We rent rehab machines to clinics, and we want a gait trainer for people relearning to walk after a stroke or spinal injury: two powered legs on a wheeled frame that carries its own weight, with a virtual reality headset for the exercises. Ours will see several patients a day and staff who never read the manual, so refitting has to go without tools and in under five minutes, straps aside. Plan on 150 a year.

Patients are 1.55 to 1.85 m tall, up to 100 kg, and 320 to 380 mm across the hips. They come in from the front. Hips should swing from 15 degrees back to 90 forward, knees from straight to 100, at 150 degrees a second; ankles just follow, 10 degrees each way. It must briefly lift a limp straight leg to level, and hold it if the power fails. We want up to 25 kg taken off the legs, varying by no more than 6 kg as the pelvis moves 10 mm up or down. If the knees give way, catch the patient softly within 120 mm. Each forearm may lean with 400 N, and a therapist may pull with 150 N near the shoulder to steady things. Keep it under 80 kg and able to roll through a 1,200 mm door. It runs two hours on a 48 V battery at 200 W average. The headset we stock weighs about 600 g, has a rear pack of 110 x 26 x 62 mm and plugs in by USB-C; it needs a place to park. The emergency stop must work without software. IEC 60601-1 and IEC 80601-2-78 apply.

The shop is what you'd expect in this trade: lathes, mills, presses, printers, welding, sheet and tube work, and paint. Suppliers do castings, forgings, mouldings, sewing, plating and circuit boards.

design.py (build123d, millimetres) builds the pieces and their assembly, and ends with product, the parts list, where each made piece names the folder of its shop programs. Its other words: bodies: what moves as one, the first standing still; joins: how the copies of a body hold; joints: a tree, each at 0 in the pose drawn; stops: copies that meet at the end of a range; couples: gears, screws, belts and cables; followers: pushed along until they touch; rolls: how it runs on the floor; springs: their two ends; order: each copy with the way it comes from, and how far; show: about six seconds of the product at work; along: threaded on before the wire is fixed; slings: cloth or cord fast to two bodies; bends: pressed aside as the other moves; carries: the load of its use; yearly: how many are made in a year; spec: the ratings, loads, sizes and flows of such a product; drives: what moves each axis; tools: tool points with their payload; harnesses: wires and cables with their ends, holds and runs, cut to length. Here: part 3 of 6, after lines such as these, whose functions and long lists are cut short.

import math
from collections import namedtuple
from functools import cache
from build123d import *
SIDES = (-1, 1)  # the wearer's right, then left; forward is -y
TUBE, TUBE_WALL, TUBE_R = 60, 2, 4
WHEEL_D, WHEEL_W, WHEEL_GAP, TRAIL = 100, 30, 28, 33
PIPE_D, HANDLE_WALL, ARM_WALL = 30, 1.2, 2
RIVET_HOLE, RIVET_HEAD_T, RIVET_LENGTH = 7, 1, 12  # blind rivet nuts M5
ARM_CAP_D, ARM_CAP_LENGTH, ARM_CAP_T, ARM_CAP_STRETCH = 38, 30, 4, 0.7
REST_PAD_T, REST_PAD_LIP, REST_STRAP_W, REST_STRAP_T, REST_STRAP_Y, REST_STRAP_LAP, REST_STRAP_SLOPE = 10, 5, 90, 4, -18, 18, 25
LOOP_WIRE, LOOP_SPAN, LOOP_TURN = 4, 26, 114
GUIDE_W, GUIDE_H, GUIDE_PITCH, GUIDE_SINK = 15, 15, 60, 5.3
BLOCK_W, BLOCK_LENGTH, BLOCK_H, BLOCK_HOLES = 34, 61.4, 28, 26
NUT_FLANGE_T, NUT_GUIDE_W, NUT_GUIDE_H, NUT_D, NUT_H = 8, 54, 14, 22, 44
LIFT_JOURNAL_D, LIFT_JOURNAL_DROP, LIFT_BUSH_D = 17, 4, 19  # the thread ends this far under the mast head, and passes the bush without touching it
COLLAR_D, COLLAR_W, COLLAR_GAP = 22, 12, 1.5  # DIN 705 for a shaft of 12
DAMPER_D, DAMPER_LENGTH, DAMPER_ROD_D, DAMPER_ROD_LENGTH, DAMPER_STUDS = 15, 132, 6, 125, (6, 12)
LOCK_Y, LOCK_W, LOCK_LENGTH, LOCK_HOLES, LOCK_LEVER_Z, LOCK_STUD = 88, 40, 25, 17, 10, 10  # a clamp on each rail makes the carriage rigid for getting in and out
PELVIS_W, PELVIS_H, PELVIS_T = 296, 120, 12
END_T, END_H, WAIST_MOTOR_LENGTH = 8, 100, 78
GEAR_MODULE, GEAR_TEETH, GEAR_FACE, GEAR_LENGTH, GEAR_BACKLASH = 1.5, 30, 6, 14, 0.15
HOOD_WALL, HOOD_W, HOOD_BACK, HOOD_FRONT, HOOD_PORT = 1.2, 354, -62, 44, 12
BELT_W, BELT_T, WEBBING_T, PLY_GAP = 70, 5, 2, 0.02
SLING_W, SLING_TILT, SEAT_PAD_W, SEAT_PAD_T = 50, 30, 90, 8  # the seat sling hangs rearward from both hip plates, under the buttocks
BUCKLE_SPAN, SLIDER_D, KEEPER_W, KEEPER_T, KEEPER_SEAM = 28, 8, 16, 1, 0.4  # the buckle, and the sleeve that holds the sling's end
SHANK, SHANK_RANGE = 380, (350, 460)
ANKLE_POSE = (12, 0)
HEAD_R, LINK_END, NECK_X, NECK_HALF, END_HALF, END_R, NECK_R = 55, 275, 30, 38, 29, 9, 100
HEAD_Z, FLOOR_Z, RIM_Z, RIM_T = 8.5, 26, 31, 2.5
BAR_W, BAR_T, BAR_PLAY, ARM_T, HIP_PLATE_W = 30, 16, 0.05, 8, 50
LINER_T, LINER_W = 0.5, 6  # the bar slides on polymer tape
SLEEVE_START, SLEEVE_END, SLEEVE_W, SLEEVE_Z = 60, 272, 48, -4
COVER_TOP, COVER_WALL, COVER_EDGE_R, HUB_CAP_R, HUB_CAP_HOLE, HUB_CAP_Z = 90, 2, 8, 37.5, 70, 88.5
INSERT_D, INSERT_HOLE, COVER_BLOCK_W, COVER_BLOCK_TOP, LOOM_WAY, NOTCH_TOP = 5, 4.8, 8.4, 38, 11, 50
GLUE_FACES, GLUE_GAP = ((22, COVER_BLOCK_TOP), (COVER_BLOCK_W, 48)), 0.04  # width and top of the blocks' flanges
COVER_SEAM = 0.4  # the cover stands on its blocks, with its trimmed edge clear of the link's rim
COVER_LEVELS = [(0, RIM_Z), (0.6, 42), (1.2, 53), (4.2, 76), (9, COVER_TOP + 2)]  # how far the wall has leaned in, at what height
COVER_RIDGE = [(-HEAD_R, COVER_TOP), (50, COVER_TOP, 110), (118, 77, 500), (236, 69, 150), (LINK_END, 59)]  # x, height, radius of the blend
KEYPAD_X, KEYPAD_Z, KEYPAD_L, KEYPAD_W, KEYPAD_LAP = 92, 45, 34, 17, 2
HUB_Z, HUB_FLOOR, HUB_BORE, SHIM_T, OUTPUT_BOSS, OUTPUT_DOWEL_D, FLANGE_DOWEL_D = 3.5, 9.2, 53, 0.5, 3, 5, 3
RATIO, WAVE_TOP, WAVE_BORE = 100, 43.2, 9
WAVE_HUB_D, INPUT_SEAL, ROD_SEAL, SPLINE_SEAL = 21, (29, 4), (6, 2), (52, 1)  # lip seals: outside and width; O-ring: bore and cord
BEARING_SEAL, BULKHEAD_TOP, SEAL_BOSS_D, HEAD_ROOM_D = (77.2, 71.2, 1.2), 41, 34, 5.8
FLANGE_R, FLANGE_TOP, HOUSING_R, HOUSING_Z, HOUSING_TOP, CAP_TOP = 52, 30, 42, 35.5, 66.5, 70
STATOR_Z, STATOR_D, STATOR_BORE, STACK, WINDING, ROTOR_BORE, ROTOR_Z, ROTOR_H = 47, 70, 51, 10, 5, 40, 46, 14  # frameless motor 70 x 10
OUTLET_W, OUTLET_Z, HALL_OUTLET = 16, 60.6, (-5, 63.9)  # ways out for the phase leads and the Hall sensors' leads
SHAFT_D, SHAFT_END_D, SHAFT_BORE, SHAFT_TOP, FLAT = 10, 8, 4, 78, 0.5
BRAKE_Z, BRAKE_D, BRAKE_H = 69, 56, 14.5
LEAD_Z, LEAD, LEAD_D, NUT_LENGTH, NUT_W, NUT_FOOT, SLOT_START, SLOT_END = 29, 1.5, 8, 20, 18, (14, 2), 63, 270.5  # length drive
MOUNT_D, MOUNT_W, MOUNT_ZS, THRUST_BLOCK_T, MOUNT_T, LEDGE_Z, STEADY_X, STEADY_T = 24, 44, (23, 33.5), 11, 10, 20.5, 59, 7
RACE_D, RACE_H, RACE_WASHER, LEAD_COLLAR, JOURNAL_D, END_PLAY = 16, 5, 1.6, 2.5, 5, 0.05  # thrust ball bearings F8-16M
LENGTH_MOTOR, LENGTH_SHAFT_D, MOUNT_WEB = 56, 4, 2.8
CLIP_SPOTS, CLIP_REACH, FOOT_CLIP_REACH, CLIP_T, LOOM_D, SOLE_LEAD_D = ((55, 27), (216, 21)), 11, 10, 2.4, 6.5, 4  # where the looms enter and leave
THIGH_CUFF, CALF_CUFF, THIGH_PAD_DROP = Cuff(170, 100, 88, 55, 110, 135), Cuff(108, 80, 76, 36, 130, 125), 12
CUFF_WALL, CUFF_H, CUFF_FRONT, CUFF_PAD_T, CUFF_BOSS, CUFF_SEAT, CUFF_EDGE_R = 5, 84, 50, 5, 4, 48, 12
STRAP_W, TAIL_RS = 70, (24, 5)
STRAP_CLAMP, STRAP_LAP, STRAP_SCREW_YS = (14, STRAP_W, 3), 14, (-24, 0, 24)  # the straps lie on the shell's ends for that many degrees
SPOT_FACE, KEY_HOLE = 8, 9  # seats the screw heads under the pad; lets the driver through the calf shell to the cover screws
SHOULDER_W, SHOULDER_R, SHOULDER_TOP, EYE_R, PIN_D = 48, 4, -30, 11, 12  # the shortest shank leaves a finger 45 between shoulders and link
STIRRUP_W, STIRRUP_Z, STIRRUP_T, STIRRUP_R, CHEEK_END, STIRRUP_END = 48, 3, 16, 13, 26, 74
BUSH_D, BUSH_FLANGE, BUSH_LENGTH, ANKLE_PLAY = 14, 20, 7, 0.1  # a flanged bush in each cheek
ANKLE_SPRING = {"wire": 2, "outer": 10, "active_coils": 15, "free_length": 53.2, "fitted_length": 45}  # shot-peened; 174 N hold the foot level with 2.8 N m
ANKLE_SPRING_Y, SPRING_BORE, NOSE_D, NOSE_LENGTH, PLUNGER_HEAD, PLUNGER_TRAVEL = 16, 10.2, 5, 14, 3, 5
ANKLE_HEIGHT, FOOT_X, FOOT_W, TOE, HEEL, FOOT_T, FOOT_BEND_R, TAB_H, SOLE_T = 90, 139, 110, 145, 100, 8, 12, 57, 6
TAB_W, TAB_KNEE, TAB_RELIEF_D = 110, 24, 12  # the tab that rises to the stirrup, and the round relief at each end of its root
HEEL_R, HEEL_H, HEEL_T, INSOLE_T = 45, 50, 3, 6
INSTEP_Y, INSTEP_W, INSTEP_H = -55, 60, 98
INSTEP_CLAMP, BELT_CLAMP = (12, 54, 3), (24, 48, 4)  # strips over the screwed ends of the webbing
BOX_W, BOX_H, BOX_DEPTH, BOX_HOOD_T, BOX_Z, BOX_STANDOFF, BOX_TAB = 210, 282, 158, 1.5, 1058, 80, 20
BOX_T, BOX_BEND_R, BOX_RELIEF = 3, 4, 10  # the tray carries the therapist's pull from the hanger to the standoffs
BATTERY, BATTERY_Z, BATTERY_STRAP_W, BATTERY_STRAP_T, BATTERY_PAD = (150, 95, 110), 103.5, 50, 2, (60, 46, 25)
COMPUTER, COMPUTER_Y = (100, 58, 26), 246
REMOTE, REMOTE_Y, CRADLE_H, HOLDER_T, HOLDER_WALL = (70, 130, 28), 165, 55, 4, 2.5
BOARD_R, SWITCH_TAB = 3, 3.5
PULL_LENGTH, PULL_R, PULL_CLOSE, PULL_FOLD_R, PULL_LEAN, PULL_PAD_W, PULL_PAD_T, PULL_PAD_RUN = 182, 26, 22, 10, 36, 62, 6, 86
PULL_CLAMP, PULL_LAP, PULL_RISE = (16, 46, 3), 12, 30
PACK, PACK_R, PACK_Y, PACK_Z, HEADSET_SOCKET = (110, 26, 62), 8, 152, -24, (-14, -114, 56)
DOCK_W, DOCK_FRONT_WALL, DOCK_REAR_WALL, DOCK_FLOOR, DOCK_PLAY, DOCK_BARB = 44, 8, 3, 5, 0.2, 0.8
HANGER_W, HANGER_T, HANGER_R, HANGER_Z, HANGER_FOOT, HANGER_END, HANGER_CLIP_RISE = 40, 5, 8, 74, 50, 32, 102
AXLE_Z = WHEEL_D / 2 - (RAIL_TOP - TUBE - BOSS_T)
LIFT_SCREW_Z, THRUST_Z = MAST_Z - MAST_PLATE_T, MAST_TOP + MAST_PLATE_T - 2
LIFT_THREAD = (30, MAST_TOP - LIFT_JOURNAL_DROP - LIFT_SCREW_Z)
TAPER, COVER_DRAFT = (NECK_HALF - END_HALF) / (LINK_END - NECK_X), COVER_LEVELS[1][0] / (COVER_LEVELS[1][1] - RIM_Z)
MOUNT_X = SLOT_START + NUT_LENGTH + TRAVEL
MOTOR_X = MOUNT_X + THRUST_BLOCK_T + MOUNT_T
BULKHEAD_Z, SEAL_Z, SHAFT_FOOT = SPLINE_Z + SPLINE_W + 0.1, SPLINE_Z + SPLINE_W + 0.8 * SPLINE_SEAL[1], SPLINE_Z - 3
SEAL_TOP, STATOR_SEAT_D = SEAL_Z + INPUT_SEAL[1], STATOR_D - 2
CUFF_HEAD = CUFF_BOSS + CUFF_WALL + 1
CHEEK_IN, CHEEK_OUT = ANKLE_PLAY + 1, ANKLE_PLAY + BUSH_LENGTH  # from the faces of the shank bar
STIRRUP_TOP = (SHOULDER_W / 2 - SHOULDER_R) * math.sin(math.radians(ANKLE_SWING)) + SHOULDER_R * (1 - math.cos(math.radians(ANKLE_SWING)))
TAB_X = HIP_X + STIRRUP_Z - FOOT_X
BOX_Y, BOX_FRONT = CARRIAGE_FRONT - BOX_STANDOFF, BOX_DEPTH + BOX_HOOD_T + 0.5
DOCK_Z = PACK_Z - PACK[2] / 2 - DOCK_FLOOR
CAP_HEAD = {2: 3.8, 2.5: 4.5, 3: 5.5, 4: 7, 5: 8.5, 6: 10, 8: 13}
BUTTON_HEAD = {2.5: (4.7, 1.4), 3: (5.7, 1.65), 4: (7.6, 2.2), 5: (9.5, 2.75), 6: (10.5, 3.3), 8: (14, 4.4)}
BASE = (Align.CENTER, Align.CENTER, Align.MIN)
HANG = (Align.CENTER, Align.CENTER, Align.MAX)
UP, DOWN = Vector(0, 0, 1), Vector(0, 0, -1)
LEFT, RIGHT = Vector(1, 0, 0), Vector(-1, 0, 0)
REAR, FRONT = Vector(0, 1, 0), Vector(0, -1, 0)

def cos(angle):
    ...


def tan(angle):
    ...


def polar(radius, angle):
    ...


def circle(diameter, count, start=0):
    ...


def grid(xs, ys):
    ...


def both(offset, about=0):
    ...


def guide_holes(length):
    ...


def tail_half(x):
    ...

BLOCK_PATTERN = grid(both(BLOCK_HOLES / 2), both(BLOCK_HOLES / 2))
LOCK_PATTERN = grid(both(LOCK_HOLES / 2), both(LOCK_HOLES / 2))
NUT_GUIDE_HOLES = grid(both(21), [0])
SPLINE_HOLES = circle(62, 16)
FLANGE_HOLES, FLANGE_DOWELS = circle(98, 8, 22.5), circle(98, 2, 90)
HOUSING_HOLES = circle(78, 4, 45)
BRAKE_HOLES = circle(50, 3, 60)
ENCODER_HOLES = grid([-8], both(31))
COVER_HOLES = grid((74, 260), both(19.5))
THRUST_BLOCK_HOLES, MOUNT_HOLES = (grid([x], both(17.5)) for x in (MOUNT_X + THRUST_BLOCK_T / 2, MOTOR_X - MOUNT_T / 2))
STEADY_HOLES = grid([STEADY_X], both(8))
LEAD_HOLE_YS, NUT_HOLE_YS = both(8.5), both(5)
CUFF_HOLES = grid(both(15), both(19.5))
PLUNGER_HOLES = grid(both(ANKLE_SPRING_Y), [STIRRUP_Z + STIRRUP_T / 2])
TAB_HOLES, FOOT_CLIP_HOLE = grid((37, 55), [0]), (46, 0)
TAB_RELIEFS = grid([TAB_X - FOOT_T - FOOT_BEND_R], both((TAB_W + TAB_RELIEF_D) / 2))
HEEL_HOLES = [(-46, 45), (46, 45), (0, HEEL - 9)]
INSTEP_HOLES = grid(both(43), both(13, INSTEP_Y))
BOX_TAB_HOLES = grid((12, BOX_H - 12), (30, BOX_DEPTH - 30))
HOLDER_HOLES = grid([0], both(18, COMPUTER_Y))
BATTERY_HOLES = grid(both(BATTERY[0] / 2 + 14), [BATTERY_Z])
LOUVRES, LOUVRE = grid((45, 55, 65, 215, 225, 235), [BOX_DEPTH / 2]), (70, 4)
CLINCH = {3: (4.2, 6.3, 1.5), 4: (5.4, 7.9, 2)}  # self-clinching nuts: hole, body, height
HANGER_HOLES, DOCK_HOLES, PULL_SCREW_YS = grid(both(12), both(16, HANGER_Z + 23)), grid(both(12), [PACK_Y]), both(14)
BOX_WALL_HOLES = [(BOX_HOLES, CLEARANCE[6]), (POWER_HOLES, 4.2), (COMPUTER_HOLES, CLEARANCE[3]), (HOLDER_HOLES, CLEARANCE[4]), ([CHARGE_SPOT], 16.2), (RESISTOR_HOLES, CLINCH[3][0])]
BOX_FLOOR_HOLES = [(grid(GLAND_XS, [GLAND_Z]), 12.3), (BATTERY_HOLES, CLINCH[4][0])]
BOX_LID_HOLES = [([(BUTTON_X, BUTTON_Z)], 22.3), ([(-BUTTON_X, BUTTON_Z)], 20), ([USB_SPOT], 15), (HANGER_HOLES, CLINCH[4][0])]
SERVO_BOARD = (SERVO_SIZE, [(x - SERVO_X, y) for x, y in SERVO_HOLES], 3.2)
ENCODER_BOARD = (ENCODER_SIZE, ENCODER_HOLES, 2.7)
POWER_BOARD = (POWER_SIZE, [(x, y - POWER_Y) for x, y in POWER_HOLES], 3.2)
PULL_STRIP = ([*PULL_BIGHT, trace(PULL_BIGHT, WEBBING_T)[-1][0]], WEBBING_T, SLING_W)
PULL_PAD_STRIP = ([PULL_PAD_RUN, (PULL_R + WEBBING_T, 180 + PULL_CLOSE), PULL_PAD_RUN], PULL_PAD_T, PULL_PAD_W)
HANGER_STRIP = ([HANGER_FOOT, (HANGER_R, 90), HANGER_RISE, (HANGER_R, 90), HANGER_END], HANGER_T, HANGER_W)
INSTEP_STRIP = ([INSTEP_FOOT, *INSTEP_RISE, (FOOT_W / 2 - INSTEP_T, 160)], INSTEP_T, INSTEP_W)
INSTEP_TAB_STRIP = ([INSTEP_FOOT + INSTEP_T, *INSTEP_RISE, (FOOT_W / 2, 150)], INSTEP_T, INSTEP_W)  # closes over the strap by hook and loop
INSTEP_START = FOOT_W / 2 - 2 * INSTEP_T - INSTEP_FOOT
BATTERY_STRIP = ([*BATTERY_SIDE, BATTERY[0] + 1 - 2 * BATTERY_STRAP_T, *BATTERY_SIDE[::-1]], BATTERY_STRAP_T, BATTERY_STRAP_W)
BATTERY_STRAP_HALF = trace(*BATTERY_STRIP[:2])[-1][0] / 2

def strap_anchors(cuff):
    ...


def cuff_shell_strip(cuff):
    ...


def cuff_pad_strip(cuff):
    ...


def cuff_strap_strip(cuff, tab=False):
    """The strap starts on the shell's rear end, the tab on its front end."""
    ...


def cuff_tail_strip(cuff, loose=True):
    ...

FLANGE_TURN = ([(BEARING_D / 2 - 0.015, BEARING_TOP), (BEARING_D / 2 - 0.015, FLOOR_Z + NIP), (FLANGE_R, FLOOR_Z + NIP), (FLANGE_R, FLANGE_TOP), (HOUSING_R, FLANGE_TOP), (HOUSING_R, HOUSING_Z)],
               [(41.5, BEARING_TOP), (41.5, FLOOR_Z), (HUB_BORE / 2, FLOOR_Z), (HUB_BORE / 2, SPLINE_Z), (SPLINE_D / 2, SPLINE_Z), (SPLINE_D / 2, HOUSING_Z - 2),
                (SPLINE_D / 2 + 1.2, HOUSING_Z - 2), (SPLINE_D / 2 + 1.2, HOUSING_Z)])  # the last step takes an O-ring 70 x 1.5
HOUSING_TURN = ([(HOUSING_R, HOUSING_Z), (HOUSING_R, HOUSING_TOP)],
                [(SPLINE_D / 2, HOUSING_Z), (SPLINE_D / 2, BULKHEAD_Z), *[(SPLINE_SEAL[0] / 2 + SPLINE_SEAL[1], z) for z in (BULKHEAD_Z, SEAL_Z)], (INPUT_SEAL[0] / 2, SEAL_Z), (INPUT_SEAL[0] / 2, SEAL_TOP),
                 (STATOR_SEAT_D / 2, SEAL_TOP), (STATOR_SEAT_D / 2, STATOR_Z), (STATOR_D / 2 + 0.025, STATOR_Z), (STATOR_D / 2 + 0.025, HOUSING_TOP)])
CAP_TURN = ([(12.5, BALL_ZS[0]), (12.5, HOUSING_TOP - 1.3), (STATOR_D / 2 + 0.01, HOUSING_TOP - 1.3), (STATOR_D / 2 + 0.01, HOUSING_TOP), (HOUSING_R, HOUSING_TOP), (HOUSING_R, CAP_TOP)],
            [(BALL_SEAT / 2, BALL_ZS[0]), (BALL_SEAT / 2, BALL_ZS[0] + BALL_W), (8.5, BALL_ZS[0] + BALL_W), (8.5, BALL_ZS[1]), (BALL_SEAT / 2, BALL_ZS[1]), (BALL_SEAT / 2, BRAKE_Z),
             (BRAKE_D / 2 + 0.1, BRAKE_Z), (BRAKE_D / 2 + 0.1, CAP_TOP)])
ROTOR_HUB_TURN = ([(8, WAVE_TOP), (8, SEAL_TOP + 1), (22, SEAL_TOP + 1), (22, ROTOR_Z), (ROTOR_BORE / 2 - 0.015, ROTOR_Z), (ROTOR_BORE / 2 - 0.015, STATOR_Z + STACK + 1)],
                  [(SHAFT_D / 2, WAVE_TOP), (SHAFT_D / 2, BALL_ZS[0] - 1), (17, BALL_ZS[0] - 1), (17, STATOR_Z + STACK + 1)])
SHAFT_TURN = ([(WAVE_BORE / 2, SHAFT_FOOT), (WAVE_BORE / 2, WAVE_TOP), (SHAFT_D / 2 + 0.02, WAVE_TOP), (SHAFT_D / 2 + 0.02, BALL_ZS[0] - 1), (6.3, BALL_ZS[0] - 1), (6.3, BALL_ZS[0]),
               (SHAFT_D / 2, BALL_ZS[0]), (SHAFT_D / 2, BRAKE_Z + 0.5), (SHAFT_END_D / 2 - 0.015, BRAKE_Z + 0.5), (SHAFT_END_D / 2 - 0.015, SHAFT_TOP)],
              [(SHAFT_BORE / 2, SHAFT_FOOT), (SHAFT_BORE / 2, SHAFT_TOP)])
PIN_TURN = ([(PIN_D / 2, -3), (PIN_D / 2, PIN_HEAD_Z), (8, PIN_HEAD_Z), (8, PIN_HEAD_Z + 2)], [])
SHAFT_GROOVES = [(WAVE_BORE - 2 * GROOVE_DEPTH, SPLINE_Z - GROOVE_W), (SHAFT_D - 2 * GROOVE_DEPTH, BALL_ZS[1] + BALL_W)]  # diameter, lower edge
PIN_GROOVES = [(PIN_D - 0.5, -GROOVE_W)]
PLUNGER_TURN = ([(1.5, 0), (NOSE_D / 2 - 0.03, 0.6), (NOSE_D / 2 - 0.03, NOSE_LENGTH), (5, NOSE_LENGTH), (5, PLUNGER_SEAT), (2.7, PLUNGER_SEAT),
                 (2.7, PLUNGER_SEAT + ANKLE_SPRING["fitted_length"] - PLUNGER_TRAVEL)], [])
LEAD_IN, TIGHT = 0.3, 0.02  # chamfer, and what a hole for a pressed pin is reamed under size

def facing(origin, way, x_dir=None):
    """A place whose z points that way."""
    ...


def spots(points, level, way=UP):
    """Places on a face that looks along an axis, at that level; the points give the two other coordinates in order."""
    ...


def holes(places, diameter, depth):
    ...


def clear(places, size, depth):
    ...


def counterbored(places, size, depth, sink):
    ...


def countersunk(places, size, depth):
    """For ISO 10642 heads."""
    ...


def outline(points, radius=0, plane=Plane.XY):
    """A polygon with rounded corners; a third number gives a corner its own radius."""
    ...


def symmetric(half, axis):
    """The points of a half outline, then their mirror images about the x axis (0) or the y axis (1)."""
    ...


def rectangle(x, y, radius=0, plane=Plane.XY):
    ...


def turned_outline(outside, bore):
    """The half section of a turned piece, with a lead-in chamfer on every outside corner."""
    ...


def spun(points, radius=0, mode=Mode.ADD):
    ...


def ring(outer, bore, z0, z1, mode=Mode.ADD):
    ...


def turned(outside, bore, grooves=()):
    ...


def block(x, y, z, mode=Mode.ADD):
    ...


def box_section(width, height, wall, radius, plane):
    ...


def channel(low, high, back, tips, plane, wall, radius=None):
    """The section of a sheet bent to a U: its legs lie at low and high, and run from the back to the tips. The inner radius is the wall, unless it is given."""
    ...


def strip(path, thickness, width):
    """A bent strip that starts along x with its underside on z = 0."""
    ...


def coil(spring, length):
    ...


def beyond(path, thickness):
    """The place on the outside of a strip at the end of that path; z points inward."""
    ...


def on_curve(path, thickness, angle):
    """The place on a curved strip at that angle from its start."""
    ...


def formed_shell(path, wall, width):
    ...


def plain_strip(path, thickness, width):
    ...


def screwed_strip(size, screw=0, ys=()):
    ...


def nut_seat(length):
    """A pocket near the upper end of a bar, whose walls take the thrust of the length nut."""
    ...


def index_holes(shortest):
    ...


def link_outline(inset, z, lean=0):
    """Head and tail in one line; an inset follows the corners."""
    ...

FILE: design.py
def make_gear_flange():
    with BuildPart() as flange:
        turned(*FLANGE_TURN)
        clear(spots(FLANGE_HOLES, FLANGE_TOP), 3, FLANGE_TOP - FLOOR_Z)
        holes(spots(FLANGE_DOWELS, FLANGE_TOP), FLANGE_DOWEL_D + TIGHT, FLANGE_TOP - FLOOR_Z)
        holes(spots(SPLINE_HOLES + HOUSING_HOLES, HOUSING_Z), 3, HOUSING_Z - FLOOR_Z)
    return flange.part


def make_motor_housing():
    """Its bulkhead holds the input seal, and keeps the gear's grease from motor and brake."""
    with BuildPart() as housing:
        turned(*HOUSING_TURN)
        ring(STATOR_SEAT_D, SEAL_BOSS_D, BULKHEAD_TOP, SEAL_TOP, Mode.SUBTRACT)  # room for the windings
        holes(spots(SPLINE_HOLES, BULKHEAD_TOP), HEAD_ROOM_D, BULKHEAD_TOP - BULKHEAD_Z)
        clear(spots(HOUSING_HOLES, HOUSING_TOP), 3, HOUSING_TOP)
        block((0, HEAD_R), both(OUTLET_W / 2), (STATOR_Z + STACK, HOUSING_TOP), Mode.SUBTRACT)
    return housing.part


def make_motor_cap():
    with BuildPart() as cap:
        turned(*CAP_TURN)
        clear(spots(HOUSING_HOLES, CAP_TOP), 3, 5)
        holes(spots(BRAKE_HOLES + ENCODER_HOLES, CAP_TOP), 2.5, 8)
    return cap.part


def make_rotor_hub():
    with BuildPart() as hub:
        turned(*ROTOR_HUB_TURN)
    return hub.part


def make_motor_shaft():
    with BuildPart() as shaft:
        turned(*SHAFT_TURN, SHAFT_GROOVES)
        holes(spots([(0, 0)], SHAFT_FOOT, DOWN), *ROD_SEAL)
        for x in both(WAVE_BORE / 2):  # flats that drive the wave generator
            block(both(FLAT, x), both(6), (0, WAVE_TOP - 0.5), Mode.SUBTRACT)
        block((SHAFT_END_D / 2 - FLAT, 6), both(6), (BRAKE_Z + 1, SHAFT_TOP), Mode.SUBTRACT)  # flat for the brake hub
    return shaft.part


def bearing_block(start, thickness, screws):
    with BuildSketch(Plane.YZ.offset(start)) as face:
        with Locations((0, LEAD_Z)):
            Circle(MOUNT_D / 2)
        add(rectangle(both(MOUNT_W / 2), MOUNT_ZS))
        fillet([v for v in face.vertices() if abs(v.X) < MOUNT_D / 2 and abs(v.Y - MOUNT_ZS[1]) < 0.01], 5)
    extrude(face.sketch, thickness)
    clear(spots(screws, MOUNT_ZS[1]), 3, MOUNT_ZS[1] - MOUNT_ZS[0])


def make_thrust_block():
    """Holds the bearing that takes a push from the floor, and is the outer stop of the nut."""
    with BuildPart() as housing:
        bearing_block(MOUNT_X, THRUST_BLOCK_T, THRUST_BLOCK_HOLES)
        axis = spots([(0, LEAD_Z)], MOUNT_X + THRUST_BLOCK_T, LEFT)
        holes(axis, LEAD_D + 0.5, THRUST_BLOCK_T)
        holes(axis, RACE_D + 0.1, RACE_H + LEAD_COLLAR + END_PLAY)
    return housing.part


def make_motor_mount():
    """Holds the bearing that takes the weight on the foot plate, and the length motor, which gives only torque."""
    face = MOTOR_X - MOUNT_T
    with BuildPart() as mount:
        bearing_block(face, MOUNT_T, MOUNT_HOLES)
        axis = spots([(0, LEAD_Z)], face, RIGHT)
        holes(axis, 10, MOUNT_T)
        holes(axis, RACE_D + 0.1, RACE_H)
        counterbored(spots(grid(LEAD_HOLE_YS, [LEAD_Z]), face, RIGHT), 2, MOUNT_T, MOUNT_T - MOUNT_WEB)
    return mount.part


def make_screw_steady():
    """Bears the free end of the length screw."""
    with BuildPart() as steady:
        extrude(rectangle(both(STEADY_T / 2, STEADY_X), both(MOUNT_D / 2), 3, Plane.XY.offset(MOUNT_ZS[0])), MOUNT_ZS[1] - MOUNT_ZS[0])
        holes(spots([(0, LEAD_Z)], STEADY_X + STEADY_T / 2, LEFT), JOURNAL_D + 0.1, STEADY_T)
        clear(spots(STEADY_HOLES, MOUNT_ZS[1]), 3, MOUNT_ZS[1])
    return steady.part


@cache
def cover_body(wall):
    """The cover's outside, or with a wall the room in it: the round head flows into a tail that narrows and falls down the link."""
    ridge = [(x, top - wall, *blend) for x, top, *blend in COVER_RIDGE]
    with BuildPart() as body:
        loft([link_outline(wall, z, lean) for lean, z in COVER_LEVELS])
        extrude(outline([*ridge, (LINK_END, 2 * COVER_TOP), (-HEAD_R, 2 * COVER_TOP)], 0, Plane.XZ), HEAD_R, both=True, mode=Mode.SUBTRACT)
        rim = body.faces().sort_by(Axis.Z)[0]
        walls = [face for face in body.faces() if face != rim and face.distance_to(rim) < 0.01]
        fillet([edge for face in walls for edge in face.edges() if edge.distance_to(rim) > 1], COVER_EDGE_R - wall)
        floor, edge = HUB_CAP_Z - wall, HUB_CAP_R + 0.2 + wall / 3
        spun([(0, floor), (edge, floor), (edge + 3, floor + 3), (0, floor + 3)], mode=Mode.SUBTRACT)  # recess of the hub cap
    return body.part


def cover_side(x, z, side):
    """A place on the flat side of the tail."""
    return facing((x, side * (tail_half(x) - (z - RIM_Z) * COVER_DRAFT), z), (TAPER, side, COVER_DRAFT), (1, -side * TAPER, 0))


def cover(side):
    """Right and left are formed over one tool, and differ in what is routed out; rearward is +y on a left leg and -y on a right leg."""
    with BuildPart() as shell:
        add(cover_body(0))
        add(cover_body(COVER_WALL), mode=Mode.SUBTRACT)
        split(bisect_by=Plane.XY.offset(RIM_Z + COVER_SEAM))
        holes([Pos(Z=HUB_CAP_Z)], HUB_CAP_HOLE, COVER_WALL)
        for x, _ in CLIP_SPOTS:  # ways for the looms
            extrude(rectangle(both(LOOM_WAY / 2, x), (FLOOR_Z, NOTCH_TOP), 4, Plane.XZ), -side * HEAD_R, mode=Mode.SUBTRACT)
        with BuildSketch(Plane.XZ):
            with Locations((KEYPAD_X, KEYPAD_Z)):
                SlotOverall(KEYPAD_L - 2 * KEYPAD_LAP, KEYPAD_W - 2 * KEYPAD_LAP)
        extrude(amount=side * HEAD_R, mode=Mode.SUBTRACT)
    return shell.part


def make_right_cover():
    return cover(-1)


def make_left_cover():
    return cover(1)


def cover_block(x, y, width, top):
    """Stands in the link's tray, holds an insert and is glued to the cover's wall, which lies toward +y."""
    foot = RIM_Z + 0.5
    low, high = (tail_half(x) - COVER_WALL - GLUE_GAP - (z - RIM_Z) * COVER_DRAFT - y for z in (foot, top))
    with BuildPart() as piece:
        extrude(outline([(low - COVER_WALL, foot), (low, foot), (high, top), (high - COVER_WALL, top)], 0, Plane.YZ), width / 2, both=True)
        block(both(COVER_BLOCK_W / 2 - 1), (0, high - 1), (foot, COVER_BLOCK_TOP))
        ring(COVER_BLOCK_W, 0, FLOOR_Z, COVER_BLOCK_TOP)
        holes(spots([(0, 0)], FLOOR_Z, DOWN), INSERT_HOLE, 9)
    return piece.part


def make_cover_block():
    return cover_block(*COVER_HOLES[1], *GLUE_FACES[0])


def make_cover_end_block():
    return cover_block(*COVER_HOLES[3], *GLUE_FACES[1])

# Cuffs: y is the limb's axis, z points away from the link


def cuff_saddle(radius):
    top = CUFF_HEAD
    with BuildPart() as saddle:
        extrude(rectangle(both(SLEEVE_W / 2 + 2), (0, top), 0, Plane.XZ), CUFF_SEAT / 2, both=True)
        holes(spots([(0, CUFF_BOSS + radius)], CUFF_SEAT / 2, REAR), 2 * radius, CUFF_SEAT)
        clear(spots([(y, x) for x, y in CUFF_HOLES], top), 4, top)
    return saddle.part


def make_thigh_saddle():
    return cuff_saddle(THIGH_CUFF.shell_r + CUFF_WALL)


def make_calf_saddle():
    return cuff_saddle(CALF_CUFF.shell_r + CUFF_WALL)


def cuff_tail(cuff, radius):
    """Hook tape, sewn to the strap; it closes the cuff on the loop face of the tab."""
    path, thickness, width = cuff_tail_strip(cuff)
    with BuildPart() as tail:
        strip(path, thickness, width)
        fillet([e for e in tail.faces().sort_by(Axis.Z)[-1].edges() if e.length < 2 * thickness], radius)
    return tail.part


def cuff_shell(cuff, key_holes=()):
    """Four screws go through shell and saddle into the sleeve."""
    path, wall, width = cuff_shell_strip(cuff)
    seat = on_curve(path, wall, CUFF_FRONT) * Pos(Z=-CUFF_BOSS)
    screws = [seat * Pos(y, x, CUFF_HEAD) for x, y in CUFF_HOLES]
    with BuildPart() as shell:
        add(formed_shell(path, wall, width))
        clear(screws, 4, CUFF_HEAD)
        holes([place * Pos(Z=wall) for place in screws], SPOT_FACE, wall)
        holes([on_curve(path, wall, CUFF_FRONT + angle) * Pos(0, y, wall + 1) for angle in strap_anchors(cuff) for y in STRAP_SCREW_YS], 4, wall + 1)
        for x, y in key_holes:
            holes([seat * Pos(x, y, 2 * CUFF_HEAD)], KEY_HOLE, 2 * CUFF_HEAD)
    return shell.part


def cuff_strap(cuff, tab=False):
    path, thickness, width = cuff_strap_strip(cuff, tab)
    with BuildPart() as strap:
        strip(path, thickness, width)
        clear([on_curve(path, thickness, STRAP_LAP / 2) * Pos(0, y, thickness + 1) for y in STRAP_SCREW_YS], 4, thickness + 1)
    return strap.part


def make_thigh_shell():
    return cuff_shell(THIGH_CUFF)


def make_calf_shell():
    return cuff_shell(CALF_CUFF, [(y, side * (CALF_CUFF.drop - x)) for x, y in COVER_HOLES[:2] for side in SIDES])


def make_thigh_pad():
    return plain_strip(*cuff_pad_strip(THIGH_CUFF))


def make_calf_pad():
    return plain_strip(*cuff_pad_strip(CALF_CUFF))


def make_thigh_strap():
    return cuff_strap(THIGH_CUFF)


def make_thigh_tab():
    return cuff_strap(THIGH_CUFF, tab=True)


def make_calf_strap():
    return cuff_strap(CALF_CUFF)


def make_calf_tab():
    return cuff_strap(CALF_CUFF, tab=True)


def make_strap_clamp():
    return screwed_strip(STRAP_CLAMP, 4, STRAP_SCREW_YS)


def make_thigh_strap_end():
    return cuff_tail(THIGH_CUFF, TAIL_RS[0])


def make_calf_strap_end():
    return cuff_tail(CALF_CUFF, TAIL_RS[1])


def make_short_strap_end():
    return plain_strip(*cuff_tail_strip(CALF_CUFF, False))


# Ankle: x runs down from the pin, z outward


def make_shank_bar():
    """Ends in an eye for the pin, between two shoulders on which the plungers press and the stirrup stops."""
    length = SHANK_RANGE[0] - SLOT_START
    with BuildPart() as bar:
        with BuildSketch() as plan:
            add(outline(symmetric([(-length, BAR_W / 2, 4), (SHOULDER_TOP, BAR_W / 2, 20), (-12, SHOULDER_W / 2, 10), (0, SHOULDER_W / 2, SHOULDER_R)], 0)))
            Circle(EYE_R)
            fillet([v for v in plan.vertices() if abs(v.X) < 0.01 and abs(v.Y) < EYE_R + 1], 3.5)
        extrude(amount=BAR_T)
        holes([Pos(Z=BAR_T)], PIN_D - TIGHT, BAR_T)
        nut_seat(length)
        index_holes(SHANK_RANGE[0])
    return bar.part


def make_stirrup():
    """A fork round the shank bar's eye; its leg holds the two springs and carries the foot plate."""
    gap = both(BAR_T / 2 + CHEEK_IN, BAR_T / 2)
    with BuildSketch() as cheek:
        Circle(STIRRUP_R)
        add(outline(symmetric([(0, STIRRUP_R), (CHEEK_END, STIRRUP_R, 6)], 0)))
    with BuildSketch(Plane.XY.offset(STIRRUP_Z)) as leg:
        add(cheek.sketch)
        add(outline(symmetric([(STIRRUP_TOP, STIRRUP_W / 2, 1), (STIRRUP_END, STIRRUP_W / 2, 1)], 0)))
        fillet([v for v in leg.vertices() if abs(v.X - STIRRUP_TOP) < 0.01 and abs(v.Y) < STIRRUP_R + 1], 5.2)
    with BuildPart() as stirrup:
        extrude(Pos(Z=BAR_T / 2) * cheek.sketch, BAR_T / 2 + CHEEK_OUT, both=True)
        extrude(leg.sketch, STIRRUP_T)
        block((-STIRRUP_R, STIRRUP_TOP), both(STIRRUP_W), gap, Mode.SUBTRACT)
        extrude(rectangle(both(EYE_R + 0.5), gap, 3.25, Plane.YZ), EYE_R + 1, mode=Mode.SUBTRACT)
        Hole(BUSH_D / 2)
        bores = spots(PLUNGER_HOLES, STIRRUP_END, LEFT)
        holes(bores, 12, 18)
        holes(bores, SPRING_BORE, STIRRUP_END - NOSE_LENGTH)
        holes(bores, NOSE_D, STIRRUP_END)
        holes(spots(TAB_HOLES, STIRRUP_Z + STIRRUP_T), 8, STIRRUP_T)
        holes(spots([FOOT_CLIP_HOLE], STIRRUP_Z + STIRRUP_T), 4, STIRRUP_T)
    return stirrup.part


def make_ankle_pin():
    with BuildPart() as pin:
        turned(*PIN_TURN, PIN_GROOVES)
    return pin.part


def make_ankle_plunger():
    """Its head seats with the foot level, so that only one spring works at a time."""
    with BuildPart() as plunger:
        turned(*PLUNGER_TURN)
    return plunger.part


def plunger_stroke(tilt):
    """With the shank bar's shoulder tilted down on the plunger by that angle."""
    return round(max(0, *[(ANKLE_SPRING_Y + r) * tan(tilt) - z for r, z in turned_outline(*PLUNGER_TURN)]), 2)


def ankle_spring_length(tilt):
    return ANKLE_SPRING["fitted_length"] - plunger_stroke(tilt)


def make_ankle_spring():
    return coil(ANKLE_SPRING, ankle_spring_length(0))


def make_pressed_ankle_spring():
    return coil(ANKLE_SPRING, ankle_spring_length(ANKLE_POSE[0]))


# Foot: the plate's underside lies on z = 0, the ankle above y = 0


def sole_outline():
    return outline(symmetric([(FOOT_W / 2, -TOE, 30), (FOOT_W / 2, HEEL, HEEL_R)], 1))


def make_left_foot_plate():
    with BuildPart() as plate:
        extrude(sole_outline(), FOOT_T)
        holes(spots(TAB_RELIEFS, FOOT_T), TAB_RELIEF_D, FOOT_T)
        tab = [(0, 0), (TAB_X, 0, FOOT_BEND_R + FOOT_T), (TAB_X, TAB_H), (TAB_X - FOOT_T, TAB_H), (TAB_X - FOOT_T, FOOT_T, FOOT_BEND_R), (0, FOOT_T)]
        extrude(outline(tab, 0, Plane.XZ), TAB_W / 2, both=True)
        for side in SIDES:  # the tab narrows from its root to the stirrup's width
            extrude(outline([(side * TAB_W / 2, TAB_KNEE), (side * TAB_W / 2, TAB_H), (side * STIRRUP_W / 2, TAB_H)], 0, Plane.YZ), TAB_X, mode=Mode.SUBTRACT)
        clear(spots([(y, ANKLE_HEIGHT - SOLE_T - x) for x, y in TAB_HOLES], TAB_X, LEFT), 8, FOOT_T)
        holes(spots(HEEL_HOLES + INSTEP_HOLES, FOOT_T), 4, FOOT_T)
    return plate.part


def make_right_foot_plate():
    with BuildPart() as plate:
        mirror(make_left_foot_plate(), Plane.YZ)
    return plate.part


def make_sole():
    with BuildPart() as sole:
        extrude(sole_outline(), SOLE_T)
    return sole.part


def make_insole():
    with BuildPart() as insole:
        extrude(rectangle(both(INSTEP_START - 1), (8 - TOE, HEEL - 17), 30), INSOLE_T)
    return insole.part


def make_heel_cup():
    with BuildPart() as cup:
        for inset, z, mode in ((0, 0, Mode.ADD), (HEEL_T, HEEL_T, Mode.SUBTRACT), (15, 0, Mode.SUBTRACT)):
            half = FOOT_W / 2 - inset
            extrude(outline(symmetric([(half, 0), (half, HEEL - inset, HEEL_R - inset)], 1), 0, Plane.XY.offset(z)), HEEL_H, mode=mode)
        extrude(outline([(35, 0), (HEEL, 0), (HEEL, HEEL_H), (55, HEEL_H, 20), (35, 10, 10)], 0, Plane.YZ), FOOT_W, both=True, mode=Mode.INTERSECT)
        clear(spots(HEEL_HOLES, HEEL_T), 4, HEEL_T)
    return cup.part


def make_instep_clamp():
    return screwed_strip(INSTEP_CLAMP, 4, [y - INSTEP_Y for _, y in INSTEP_HOLES[:2]])


def instep_half(path, thickness, width):
    with BuildPart() as instep:
        strip(path, thickness, width)
        clear(spots([(x - INSTEP_START, y - INSTEP_Y) for x, y in INSTEP_HOLES[2:]], thickness), 4, thickness)
    return instep.part


def make_instep_strap():
    return instep_half(*INSTEP_STRIP)


def make_instep_tab():
    return instep_half(*INSTEP_TAB_STRIP)


# Control box: x to the left, y up, z forward from the outside of its back wall


def make_box_tray():
    half = BOX_W / 2
    with BuildPart() as tray:
        extrude(channel(0, BOX_H, 0, BOX_DEPTH, Plane.YZ, BOX_T, BOX_BEND_R), half - BOX_T - BOX_BEND_R, both=True)
        block(both(half - 0.5), (BOX_RELIEF, BOX_H - BOX_RELIEF), (0, BOX_T))
        for back, tips in ((0, BOX_TAB), (BOX_H, BOX_H - BOX_TAB)):
            extrude(channel(-half, half, back, tips, Plane.XY.offset(BOX_TAB), BOX_T, BOX_BEND_R), BOX_DEPTH - BOX_TAB - 4)
        for points, diameter in BOX_WALL_HOLES:
            holes(spots(points, BOX_T), diameter, BOX_T)
        for points, diameter in BOX_FLOOR_HOLES:
            holes(spots(points, 0, FRONT), diameter, BOX_T)
        for points, diameter in BOX_LID_HOLES:
            holes(spots(points, BOX_H, REAR), diameter, BOX_T)
        holes(spots(BOX_TAB_HOLES, half, LEFT), CLINCH[3][0], BOX_W)
    return tray.part


def make_box_hood():
    half = BOX_W / 2 + BOX_HOOD_T
    with BuildPart() as hood:
        extrude(channel(-half, half, BOX_FRONT, 0, Plane.XZ, BOX_HOOD_T), -BOX_H)
        clear(spots(BOX_TAB_HOLES, half, LEFT), 3, 2 * half)
        with BuildSketch(Plane.YZ):
            with Locations(*LOUVRES):
                SlotOverall(*LOUVRE, 90)
        extrude(amount=half, both=True, mode=Mode.SUBTRACT)
    return hood.part


def make_battery_strap():
    with BuildPart() as strap:
        strip(*BATTERY_STRIP)
        clear(spots([(BATTERY_STRAP_HALF + x, 0) for x, _ in BATTERY_HOLES], BATTERY_STRAP_T), 4, BATTERY_STRAP_T)
    return strap.part


def make_battery_pad():
    """Self-adhesive; presses the battery against the hood."""
    with BuildPart() as pad:
        extrude(rectangle(both(BATTERY_PAD[0] / 2), (0, BATTERY_PAD[1]), 3), BATTERY_PAD[2])
    return pad.part


def on_hanger(rise):
    """A place on the back of the hanger's upright, with x up and y to the left."""
    return beyond([*HANGER_STRIP[0][:2], rise], HANGER_T) * Pos(Z=HANGER_T)


def make_hanger():
    """Stands on the control box, and carries the padded loop and the headset's dock."""
    with BuildPart() as hanger:
        strip(*HANGER_STRIP)
        clear(spots([(z - HANGER_Z, x) for x, z in HANGER_HOLES], HANGER_T), 4, HANGER_T)
        holes([on_hanger(HANGER_CLIP_RISE), *[on_hanger(PULL_RISE) * Rot(Z=-PULL_LEAN) * Pos(Y=y) for y in PULL_SCREW_YS]], 4, HANGER_T)
        holes([beyond(*HANGER_STRIP[:2]) * Pos(-HANGER_END / 2, x, HANGER_T) for x, _ in DOCK_HOLES], 4, HANGER_T)
    return hanger.part


def make_pull_loop():
    with BuildPart() as loop:
        strip(*PULL_STRIP)
        clear(spots(grid([PULL_LAP], PULL_SCREW_YS), 3 * WEBBING_T), 4, 3 * WEBBING_T)
    return loop.part


def make_loop_pad():
    return plain_strip(*PULL_PAD_STRIP)


def make_loop_clamp():
    return screwed_strip(PULL_CLAMP, 4, PULL_SCREW_YS)


def make_headset_dock():
    """The headset's rear pack drops in from above and leans on the front wall; a barb on the rear wall clicks over it."""
    inner = both(PACK[1] / 2 + DOCK_PLAY, PACK_Y)
    outer = inner[0] - DOCK_FRONT_WALL, inner[1] + DOCK_REAR_WALL
    top = PACK_Z + PACK[2] / 2
    with BuildPart() as dock:
        extrude(outline([(outer[0], DOCK_Z, 3), (outer[1], DOCK_Z, 3), (outer[1], top + 2, 1), (inner[1] + 1, top + 2), (inner[1] - DOCK_PLAY - DOCK_BARB, top - 4.4), (inner[1], top - 4.8),
                         (inner[1], DOCK_Z + DOCK_FLOOR, 6), (inner[0], DOCK_Z + DOCK_FLOOR, 6), (inner[0], top - 6, 1), (outer[0], top - 6, 1)], 0, Plane.YZ), DOCK_W / 2, both=True)
        countersunk(spots(DOCK_HOLES, DOCK_Z + DOCK_FLOOR), 4, DOCK_FLOOR)
    return dock.part


def make_remote_holder():
    """A pocket on the box's back wall, in which the hand controller faces the therapist."""
    half, depth = REMOTE[0] / 2 + 0.2, REMOTE[2] + 0.4
    with BuildPart() as holder:
        extrude(rectangle(both(22), (REMOTE_Y, COMPUTER_Y + 28), 10), -HOLDER_T)
        extrude(rectangle(both(half + HOLDER_WALL), (REMOTE_Y - HOLDER_WALL, REMOTE_Y + CRADLE_H), 2), -HOLDER_T - depth - HOLDER_WALL)
        extrude(rectangle(both(half), (REMOTE_Y, BOX_H), 8, Plane.XY.offset(-HOLDER_T)), -depth, mode=Mode.SUBTRACT)
        countersunk(spots(HOLDER_HOLES, -HOLDER_T, DOWN), 4, HOLDER_T)
    return holder.part


# Circuit boards


def bare_board(size, mounts, hole):
    with BuildPart() as board:
        extrude(rectangle(both(size[0] / 2), both(size[1] / 2), BOARD_R), size[2])
        holes(spots(mounts, size[2]), hole, size[2])
    return board.part


def make_servo_board():
    return bare_board(*SERVO_BOARD)


def make_encoder_board():
    return bare_board(*ENCODER_BOARD)


def make_power_board():
    return bare_board(*POWER_BOARD)


# Standard parts


def hexagon(across_flats, z0, z1, mode=Mode.ADD):
    extrude(outline(circle(across_flats / cos(30), 6), 0, Plane.XY.offset(z0)), z1 - z0, mode=mode)


@cache
def make_screw(standard, size, length):
    with BuildPart() as screw:
        Cylinder(size / 2, length, align=HANG)
        top = 0
        if standard == "ISO4762":
            top = size
            Cylinder(CAP_HEAD[size] / 2, top, align=BASE)
        elif standard == "ISO7380":
            head, top = BUTTON_HEAD[size]
            spun([(0, 0), (head / 2, 0), (head / 2, 0.3 * top), (0.4 * head, 0.7 * top), (0.24 * head, top), (0, top)])
        elif standard == "ISO10642":
            Cone(size / 2, 1.12 * size, 0.62 * size, align=HANG)
        hexagon({"ISO4762": 0.8, "ISO4026": 0.5}.get(standard, 0.6) * size, top - 0.4 * size, top, Mode.SUBTRACT)
    return screw.part


@cache
def make_ring(outer, bore, z0, z1):
    """Bushes, pins, circlips, magnets and the rings of small bearings."""
    with BuildPart() as part:
        ring(outer, bore, z0, z1)
    return part.part


@cache
def make_standoff(size, across_flats, length, stud):
    with BuildPart() as standoff:
        hexagon(across_flats, 0, length)
        Cylinder(size / 2, stud, align=HANG)
        holes([Pos(Z=length)], size, 2 * size)
    return standoff.part


def make_panel_nut(thread, across_flats, height):
    with BuildPart() as nut:
        hexagon(across_flats, 0, height)
        holes([Pos(Z=height)], thread, height)
    return nut.part


def make_circlip(groove):
    with BuildPart() as clip:
        ring(groove + 3.4, groove, 0, 1)
        extrude(rectangle(both(4), (-groove / 2 - 2.6, -groove / 2 + 1), 1), 1)
        holes([Pos(Z=1)], groove, 1)
        block(both(1), (-groove, 0), (0, 1), Mode.SUBTRACT)
        holes(spots(grid(both(2.5), [-groove / 2 - 1]), 1), 1.4, 1)
    return clip.part


def make_cover_insert():
    with BuildPart() as insert:
        extrude(outline([polar(INSERT_D / 2 - 0.2 * (k % 2), 15 * k) for k in range(24)]), -6)  # knurl
        Hole(2)
    return insert.part


def make_clinch_nut(size):
    hole, body, height = CLINCH[size]
    with BuildPart() as nut:
        spun([(size / 2, -0.9), (hole / 2, -0.9), (hole / 2, 0), (body / 2, 0), (body / 2, height), (size / 2, height)])
    return nut.part


def make_rivet_nut():
    # Drawn without the bulge that setting raises behind the wall
    body, neck = RIVET_HOLE / 2 - 0.05, 5.5 - RIVET_LENGTH
    with BuildPart() as nut:
        spun([(2.5, -RIVET_LENGTH), (body, -RIVET_LENGTH), (body, 0), (5, 0), (5, RIVET_HEAD_T), (2.8, RIVET_HEAD_T), (2.8, neck), (2.5, neck)])
    return nut.part


def make_flanged_bush(bore, flange, length):
    with BuildPart() as bush:
        spun([(bore / 2, 1 - length), (bore / 2 + 1, 1 - length), (bore / 2 + 1, 0), (flange / 2, 0), (flange / 2, 1), (bore / 2, 1)])
        Hole(bore / 2 + TIGHT)
    return bush.part


def make_lift_collar():
    with BuildPart() as collar:
        ring(COLLAR_D, 12, *both(COLLAR_W / 2))
        holes(spots([(0, 0)], COLLAR_D / 2, LEFT), 6, COLLAR_D / 2)
    return collar.part


def make_liner(width):
    with BuildPart() as tape:
        block((SLEEVE_START + 2, SLEEVE_END - 1), both(width / 2), (0, LINER_T))
    return tape.part


def make_hub_cap():
    """Closes the way to the encoder board and the brake's hand release."""
    r, under = HUB_CAP_HOLE / 2 - 0.05, -COVER_WALL - 0.05
    with BuildPart() as cap:
        spun([(r - 1, 0), (r - 1, under - 2.2), (r - 0.3, under - 2.2), (r + 0.45, under - 0.4), (r, under), (r, 0)])
        for size in ((HUB_CAP_R, 10), (25, HUB_CAP_R)):  # four fingers stay
            block(both(size[0]), both(size[1]), (-10, 0), Mode.SUBTRACT)
        spun([(0, 0), (HUB_CAP_R, 0), (HUB_CAP_R, 1.5, 1), (0, 1.5)])
    return cap.part


def make_hood_grommet():
    with BuildPart() as grommet:
        spun(symmetric([(4, 2.5, 1), (8, 2.5, 1), (8, HOOD_WALL / 2), (HOOD_PORT / 2, HOOD_WALL / 2)], 0))
    return grommet.part


def make_lead_grommet():
    with BuildPart() as grommet:
        block((STATOR_D / 2 + 2, HOUSING_R - 1), both(OUTLET_W / 2), (STATOR_Z + STACK, HOUSING_TOP + 0.8))
        holes(spots([(0, OUTLET_Z)], HOUSING_R, LEFT), 5.4, HOUSING_R)
        holes(spots([HALL_OUTLET], HOUSING_R, LEFT), 2.8, HOUSING_R)
    return grommet.part


def make_o_ring(bore, cord):
    with BuildPart() as seal:
        Torus((bore + cord) / 2, cord / 2)
    return seal.part


def make_lip_seal(shaft, outside, width):
    """The lip points down, toward the grease."""
    r, step = shaft / 2, (outside - shaft) / 8
    with BuildPart() as seal:
        spun([(r + k * step, z * width) for k, z in ((0, 0.15), (1.3, 0.15), (2, 0.65), (2.7, 0.65), (2.7, 0), (4, 0), (4, 1), (1, 1), (0, 0.4))])
    return seal.part


@cache
def make_p_clip(cable, reach):
    """The cable runs along y, the screw stands toward +x."""
    with BuildPart() as clip:
        extrude(outline(symmetric([(0, 5), (reach + 5, 5, 4)], 0)), CLIP_T)
        with Locations(facing((0, 0, (cable + CLIP_T) / 2), REAR)):
            Cylinder((cable + CLIP_T) / 2, 10)
            Cylinder(cable / 2, 10, mode=Mode.SUBTRACT)
        holes([Pos(reach, 0, CLIP_T)], 4.4, CLIP_T)
    return clip.part


def make_gland():
    with BuildPart() as gland:
        spun([(0, -8), (6, -8), (6, 5.5), (8.3, 5.5), (8.3, 17), (6, 22), (0, 22)])
        hexagon(15, 0, 3.5)
        holes([Pos(Z=22)], LOOM_D, 30)
    return gland.part


def make_tube_plug():
    inside = TUBE - 2 * TUBE_WALL + 0.1  # over the ribs
    with BuildPart() as plug:
        extrude(rectangle(both(TUBE / 2), both(TUBE / 2), TUBE_R), 5)
        chamfer(plug.edges().group_by(Axis.Z)[-1], 1)
        extrude(box_section(inside, inside, 1.6, 3, Plane.XY), -17)
    return plug.part


def make_arm_cap():
    bore = (PIPE_D - ARM_CAP_STRETCH) / 2
    with BuildPart() as cap:
        spun([(0, 0), (bore, 0), (bore, ARM_CAP_T - ARM_CAP_LENGTH), (ARM_CAP_D / 2, ARM_CAP_T - ARM_CAP_LENGTH, 1), (ARM_CAP_D / 2, ARM_CAP_T, 4), (0, ARM_CAP_T)])
    return cap.part


def wire_frame(span, webbing):
    """One of its two bars lies on the y axis."""
    way = rectangle((0, span), both(webbing / 2 + LOOP_WIRE + 1), LOOP_WIRE).wire()
    with BuildSketch(Plane(way @ 0, z_dir=way % 0)) as section:
        Circle(LOOP_WIRE / 2)
    with BuildPart() as frame:
        sweep(section.sketch, way)
    return frame.part


def make_strap_loop():
    return wire_frame(LOOP_SPAN, REST_STRAP_W)


def make_sling_buckle():
    return wire_frame(BUCKLE_SPAN, SLING_W)


def make_buckle_bar():
    """Slides on the frame's sides; the load on the sling draws it against the end bar, where it nips the sling's tail."""
    side = SLING_W / 2 + LOOP_WIRE + 1
    with BuildPart() as bar:
        Cylinder(SLIDER_D / 2, 2 * (side + LOOP_WIRE + 1), rotation=(90, 0, 0))
        holes(spots(grid(both(side), [0]), SLIDER_D / 2, LEFT), LOOP_WIRE + 0.2, SLIDER_D)
    return bar.part


# Bought units


def make_castor_stem():
    with BuildPart() as stem:
        Cylinder(6, 18, align=BASE)
        hexagon(22, -4, 0)
        Cylinder(8, 14, align=HANG)
    return stem.part


def make_castor_body():
    with BuildPart() as body:
        spun([(0, -14), (25, -14), (25, -4, 5), (0, -4)])
        with BuildSketch(Plane.XZ):
            with Locations((TRAIL, AXLE_Z)):
                Circle(WHEEL_D / 2 - 2)
            add(outline([(-22, -8), (-22, AXLE_Z, 20), (TRAIL, AXLE_Z - 30), (TRAIL + 38, AXLE_Z + 28), (TRAIL + 5, -8, 20)]))
        extrude(amount=WHEEL_GAP / 2 - 1, both=True)
        extrude(rectangle((TRAIL + 25, TRAIL + 68), both(WHEEL_GAP / 2 - 2), 5, Plane.XY.offset(AXLE_Z + 26)), 7)  # brake pedal
        holes([Pos()], 16.1, 14)
        holes([facing((TRAIL, WHEEL_GAP, AXLE_Z), REAR)], 10.1, 2 * WHEEL_GAP)
    return body.part


def make_castor_wheels():
    inner, outer = WHEEL_GAP / 2, WHEEL_GAP / 2 + WHEEL_W
    half = [(3, outer - 2), (10.5, outer - 2), (12, outer - 4), (36, outer - 4), (39, outer), (WHEEL_D / 2, outer, 7), (WHEEL_D / 2, inner, 4), (10, inner), (10, inner - 0.9), (5, inner - 0.9)]
    with BuildPart() as wheels:
        spun(symmetric(half, 0))
    return wheels.part


def make_castor_rivet():
    outer = WHEEL_GAP / 2 + WHEEL_W
    with BuildPart() as rivet:
        spun(symmetric([(0, outer + 0.5), (8, outer + 0.5, 2), (8, outer - 2), (3, outer - 2)], 0))
    return rivet.part


def guide_section(play):
    w, h = GUIDE_W / 2 + play, GUIDE_H
    return outline(symmetric([(w, -play), (w, 0.45 * h), (w - 2, 0.58 * h), (w - 2, 0.68 * h), (w, 0.8 * h), (w, h + play)], 1), 0, Plane.YZ)


def make_guide(length):
    with BuildPart() as rail:
        extrude(guide_section(0), length / 2, both=True)
        places = spots(grid(guide_holes(length), [0]), GUIDE_H)
        clear(places, 4, GUIDE_H)
        holes(places, 7.5, GUIDE_SINK)
    return rail.part


@cache
def make_guide_block():
    with BuildPart() as carriage:
        block(both(19.7), both(BLOCK_W / 2), (4.3, BLOCK_H))
        block(both(BLOCK_LENGTH / 2), both(BLOCK_W / 2 - 0.5), (4.3, BLOCK_H - 1.2))
        extrude(guide_section(0.05), BLOCK_LENGTH, both=True, mode=Mode.SUBTRACT)
        holes(spots(BLOCK_PATTERN, BLOCK_H), 4, 5)
    return carriage.part


def make_float_lock():
    """Its jaws stand open."""
    with BuildPart() as lock:
        block(both(LOCK_LENGTH / 2), both(LOCK_W / 2), (4, BLOCK_H))
        block(both(LOCK_LENGTH), both(GUIDE_W / 2 + 0.1), (0, GUIDE_H + 1), Mode.SUBTRACT)
        holes(spots(LOCK_PATTERN, BLOCK_H), 4, 5)
        for side in SIDES:
            holes(spots([(0, LOCK_LEVER_Z)], side * LOCK_W / 2, REAR * side), 5, LOCK_STUD + 1)
    return lock.part


def make_lock_lever(stud=LOCK_STUD):
    with BuildPart() as lever:
        spun([(0, -stud), (2.5, -stud), (2.5, 0), (5, 0), (5, 8), (7, 8), (6.5, 30, 3), (0, 30)])
        extrude(outline([(0, 19), (44, 29, 2), (44, 35, 2), (0, 28)], 0, Plane.XZ), 4, both=True)
    return lever.part


def make_float_damper():
    with BuildPart() as damper:
        spun([(0, -DAMPER_LENGTH), (DAMPER_D / 2, -DAMPER_LENGTH, 1.5), (DAMPER_D / 2, 0, 1.5), (2.5, 0), (2.5, DAMPER_STUDS[0]), (0, DAMPER_STUDS[0])])
        ring(DAMPER_ROD_D + 0.1, 0, -DAMPER_LENGTH, -6, Mode.SUBTRACT)
    return damper.part


def make_damper_rod():
    with BuildPart() as rod:
        ring(DAMPER_ROD_D, 0, 0, DAMPER_ROD_LENGTH)
        hexagon(12, 0, 4)
        Cylinder(2.5, DAMPER_STUDS[1], align=HANG)
    return rod.part


def make_lift_screw():
    """Tr16 x 3 with a plain journal at each end; z = 0 is the underside of the mast foot."""
    start, end = LIFT_THREAD
    journal, top = LIFT_JOURNAL_D / 2, THRUST_Z + 9 - LIFT_SCREW_Z
    with BuildPart() as screw:
        spun([(0, -16), (5.98, -16), (5.98, start), (7.98, start), (7.98, end), (journal - TIGHT, end + 1.5), (journal - TIGHT, top - 3), (journal, top - 3), (journal, top),
              (13, top), (13, top + 5), (6, top + 5), (6, top + 27), (0, top + 27)])
        block((5, 7), both(7), (top + 7, top + 27), Mode.SUBTRACT)
    return screw.part


def make_lift_nut():
    with BuildPart() as nut:
        extrude(rectangle(both(26), both(NUT_D / 2 + 0.2), 6), NUT_FLANGE_T)
        Cylinder(NUT_D / 2, NUT_H, align=BASE)
        Hole(8)
        holes(spots(NUT_GUIDE_HOLES, NUT_FLANGE_T), 4, NUT_FLANGE_T)
    return nut.part

def make_handwheel():
    """Its handle lies folded down."""
    with BuildPart() as wheel:
        spun([(6, 0), (14, 0), (14, 16), (48, 21), (48, 18, 2), (62.5, 18, 7), (62.5, 34, 7), (48, 34, 6), (48, 26), (14, 22), (6, 22)])
        extrude(rectangle((46, 60), (30, 45), 4, Plane.XZ), 8, both=True)
        with Locations(facing((47, 0, 37.5), RIGHT)):
            Cone(6, 9, 58, align=BASE)
        holes(spots([(0, 9)], 14, LEFT), 6, 14)
    return wheel.part


def make_waist_screw():
    """Tr10 x 2, right-hand on one half and left-hand on the other."""
    shoulder, end = PELVIS_W / 2 - 1.05, PELVIS_W / 2 + END_T + 1
    with BuildPart() as screw:
        spun([(0, 1 - end), (3.98, 1 - end), (3.98, -shoulder), (5, -shoulder), (5, shoulder), (3.98, shoulder), (3.98, end), (3, end), (3, end + GEAR_LENGTH), (0, end + GEAR_LENGTH)])
        block((3 - FLAT, 4), both(4), (end + 2, end + GEAR_LENGTH), Mode.SUBTRACT)
    return screw.part
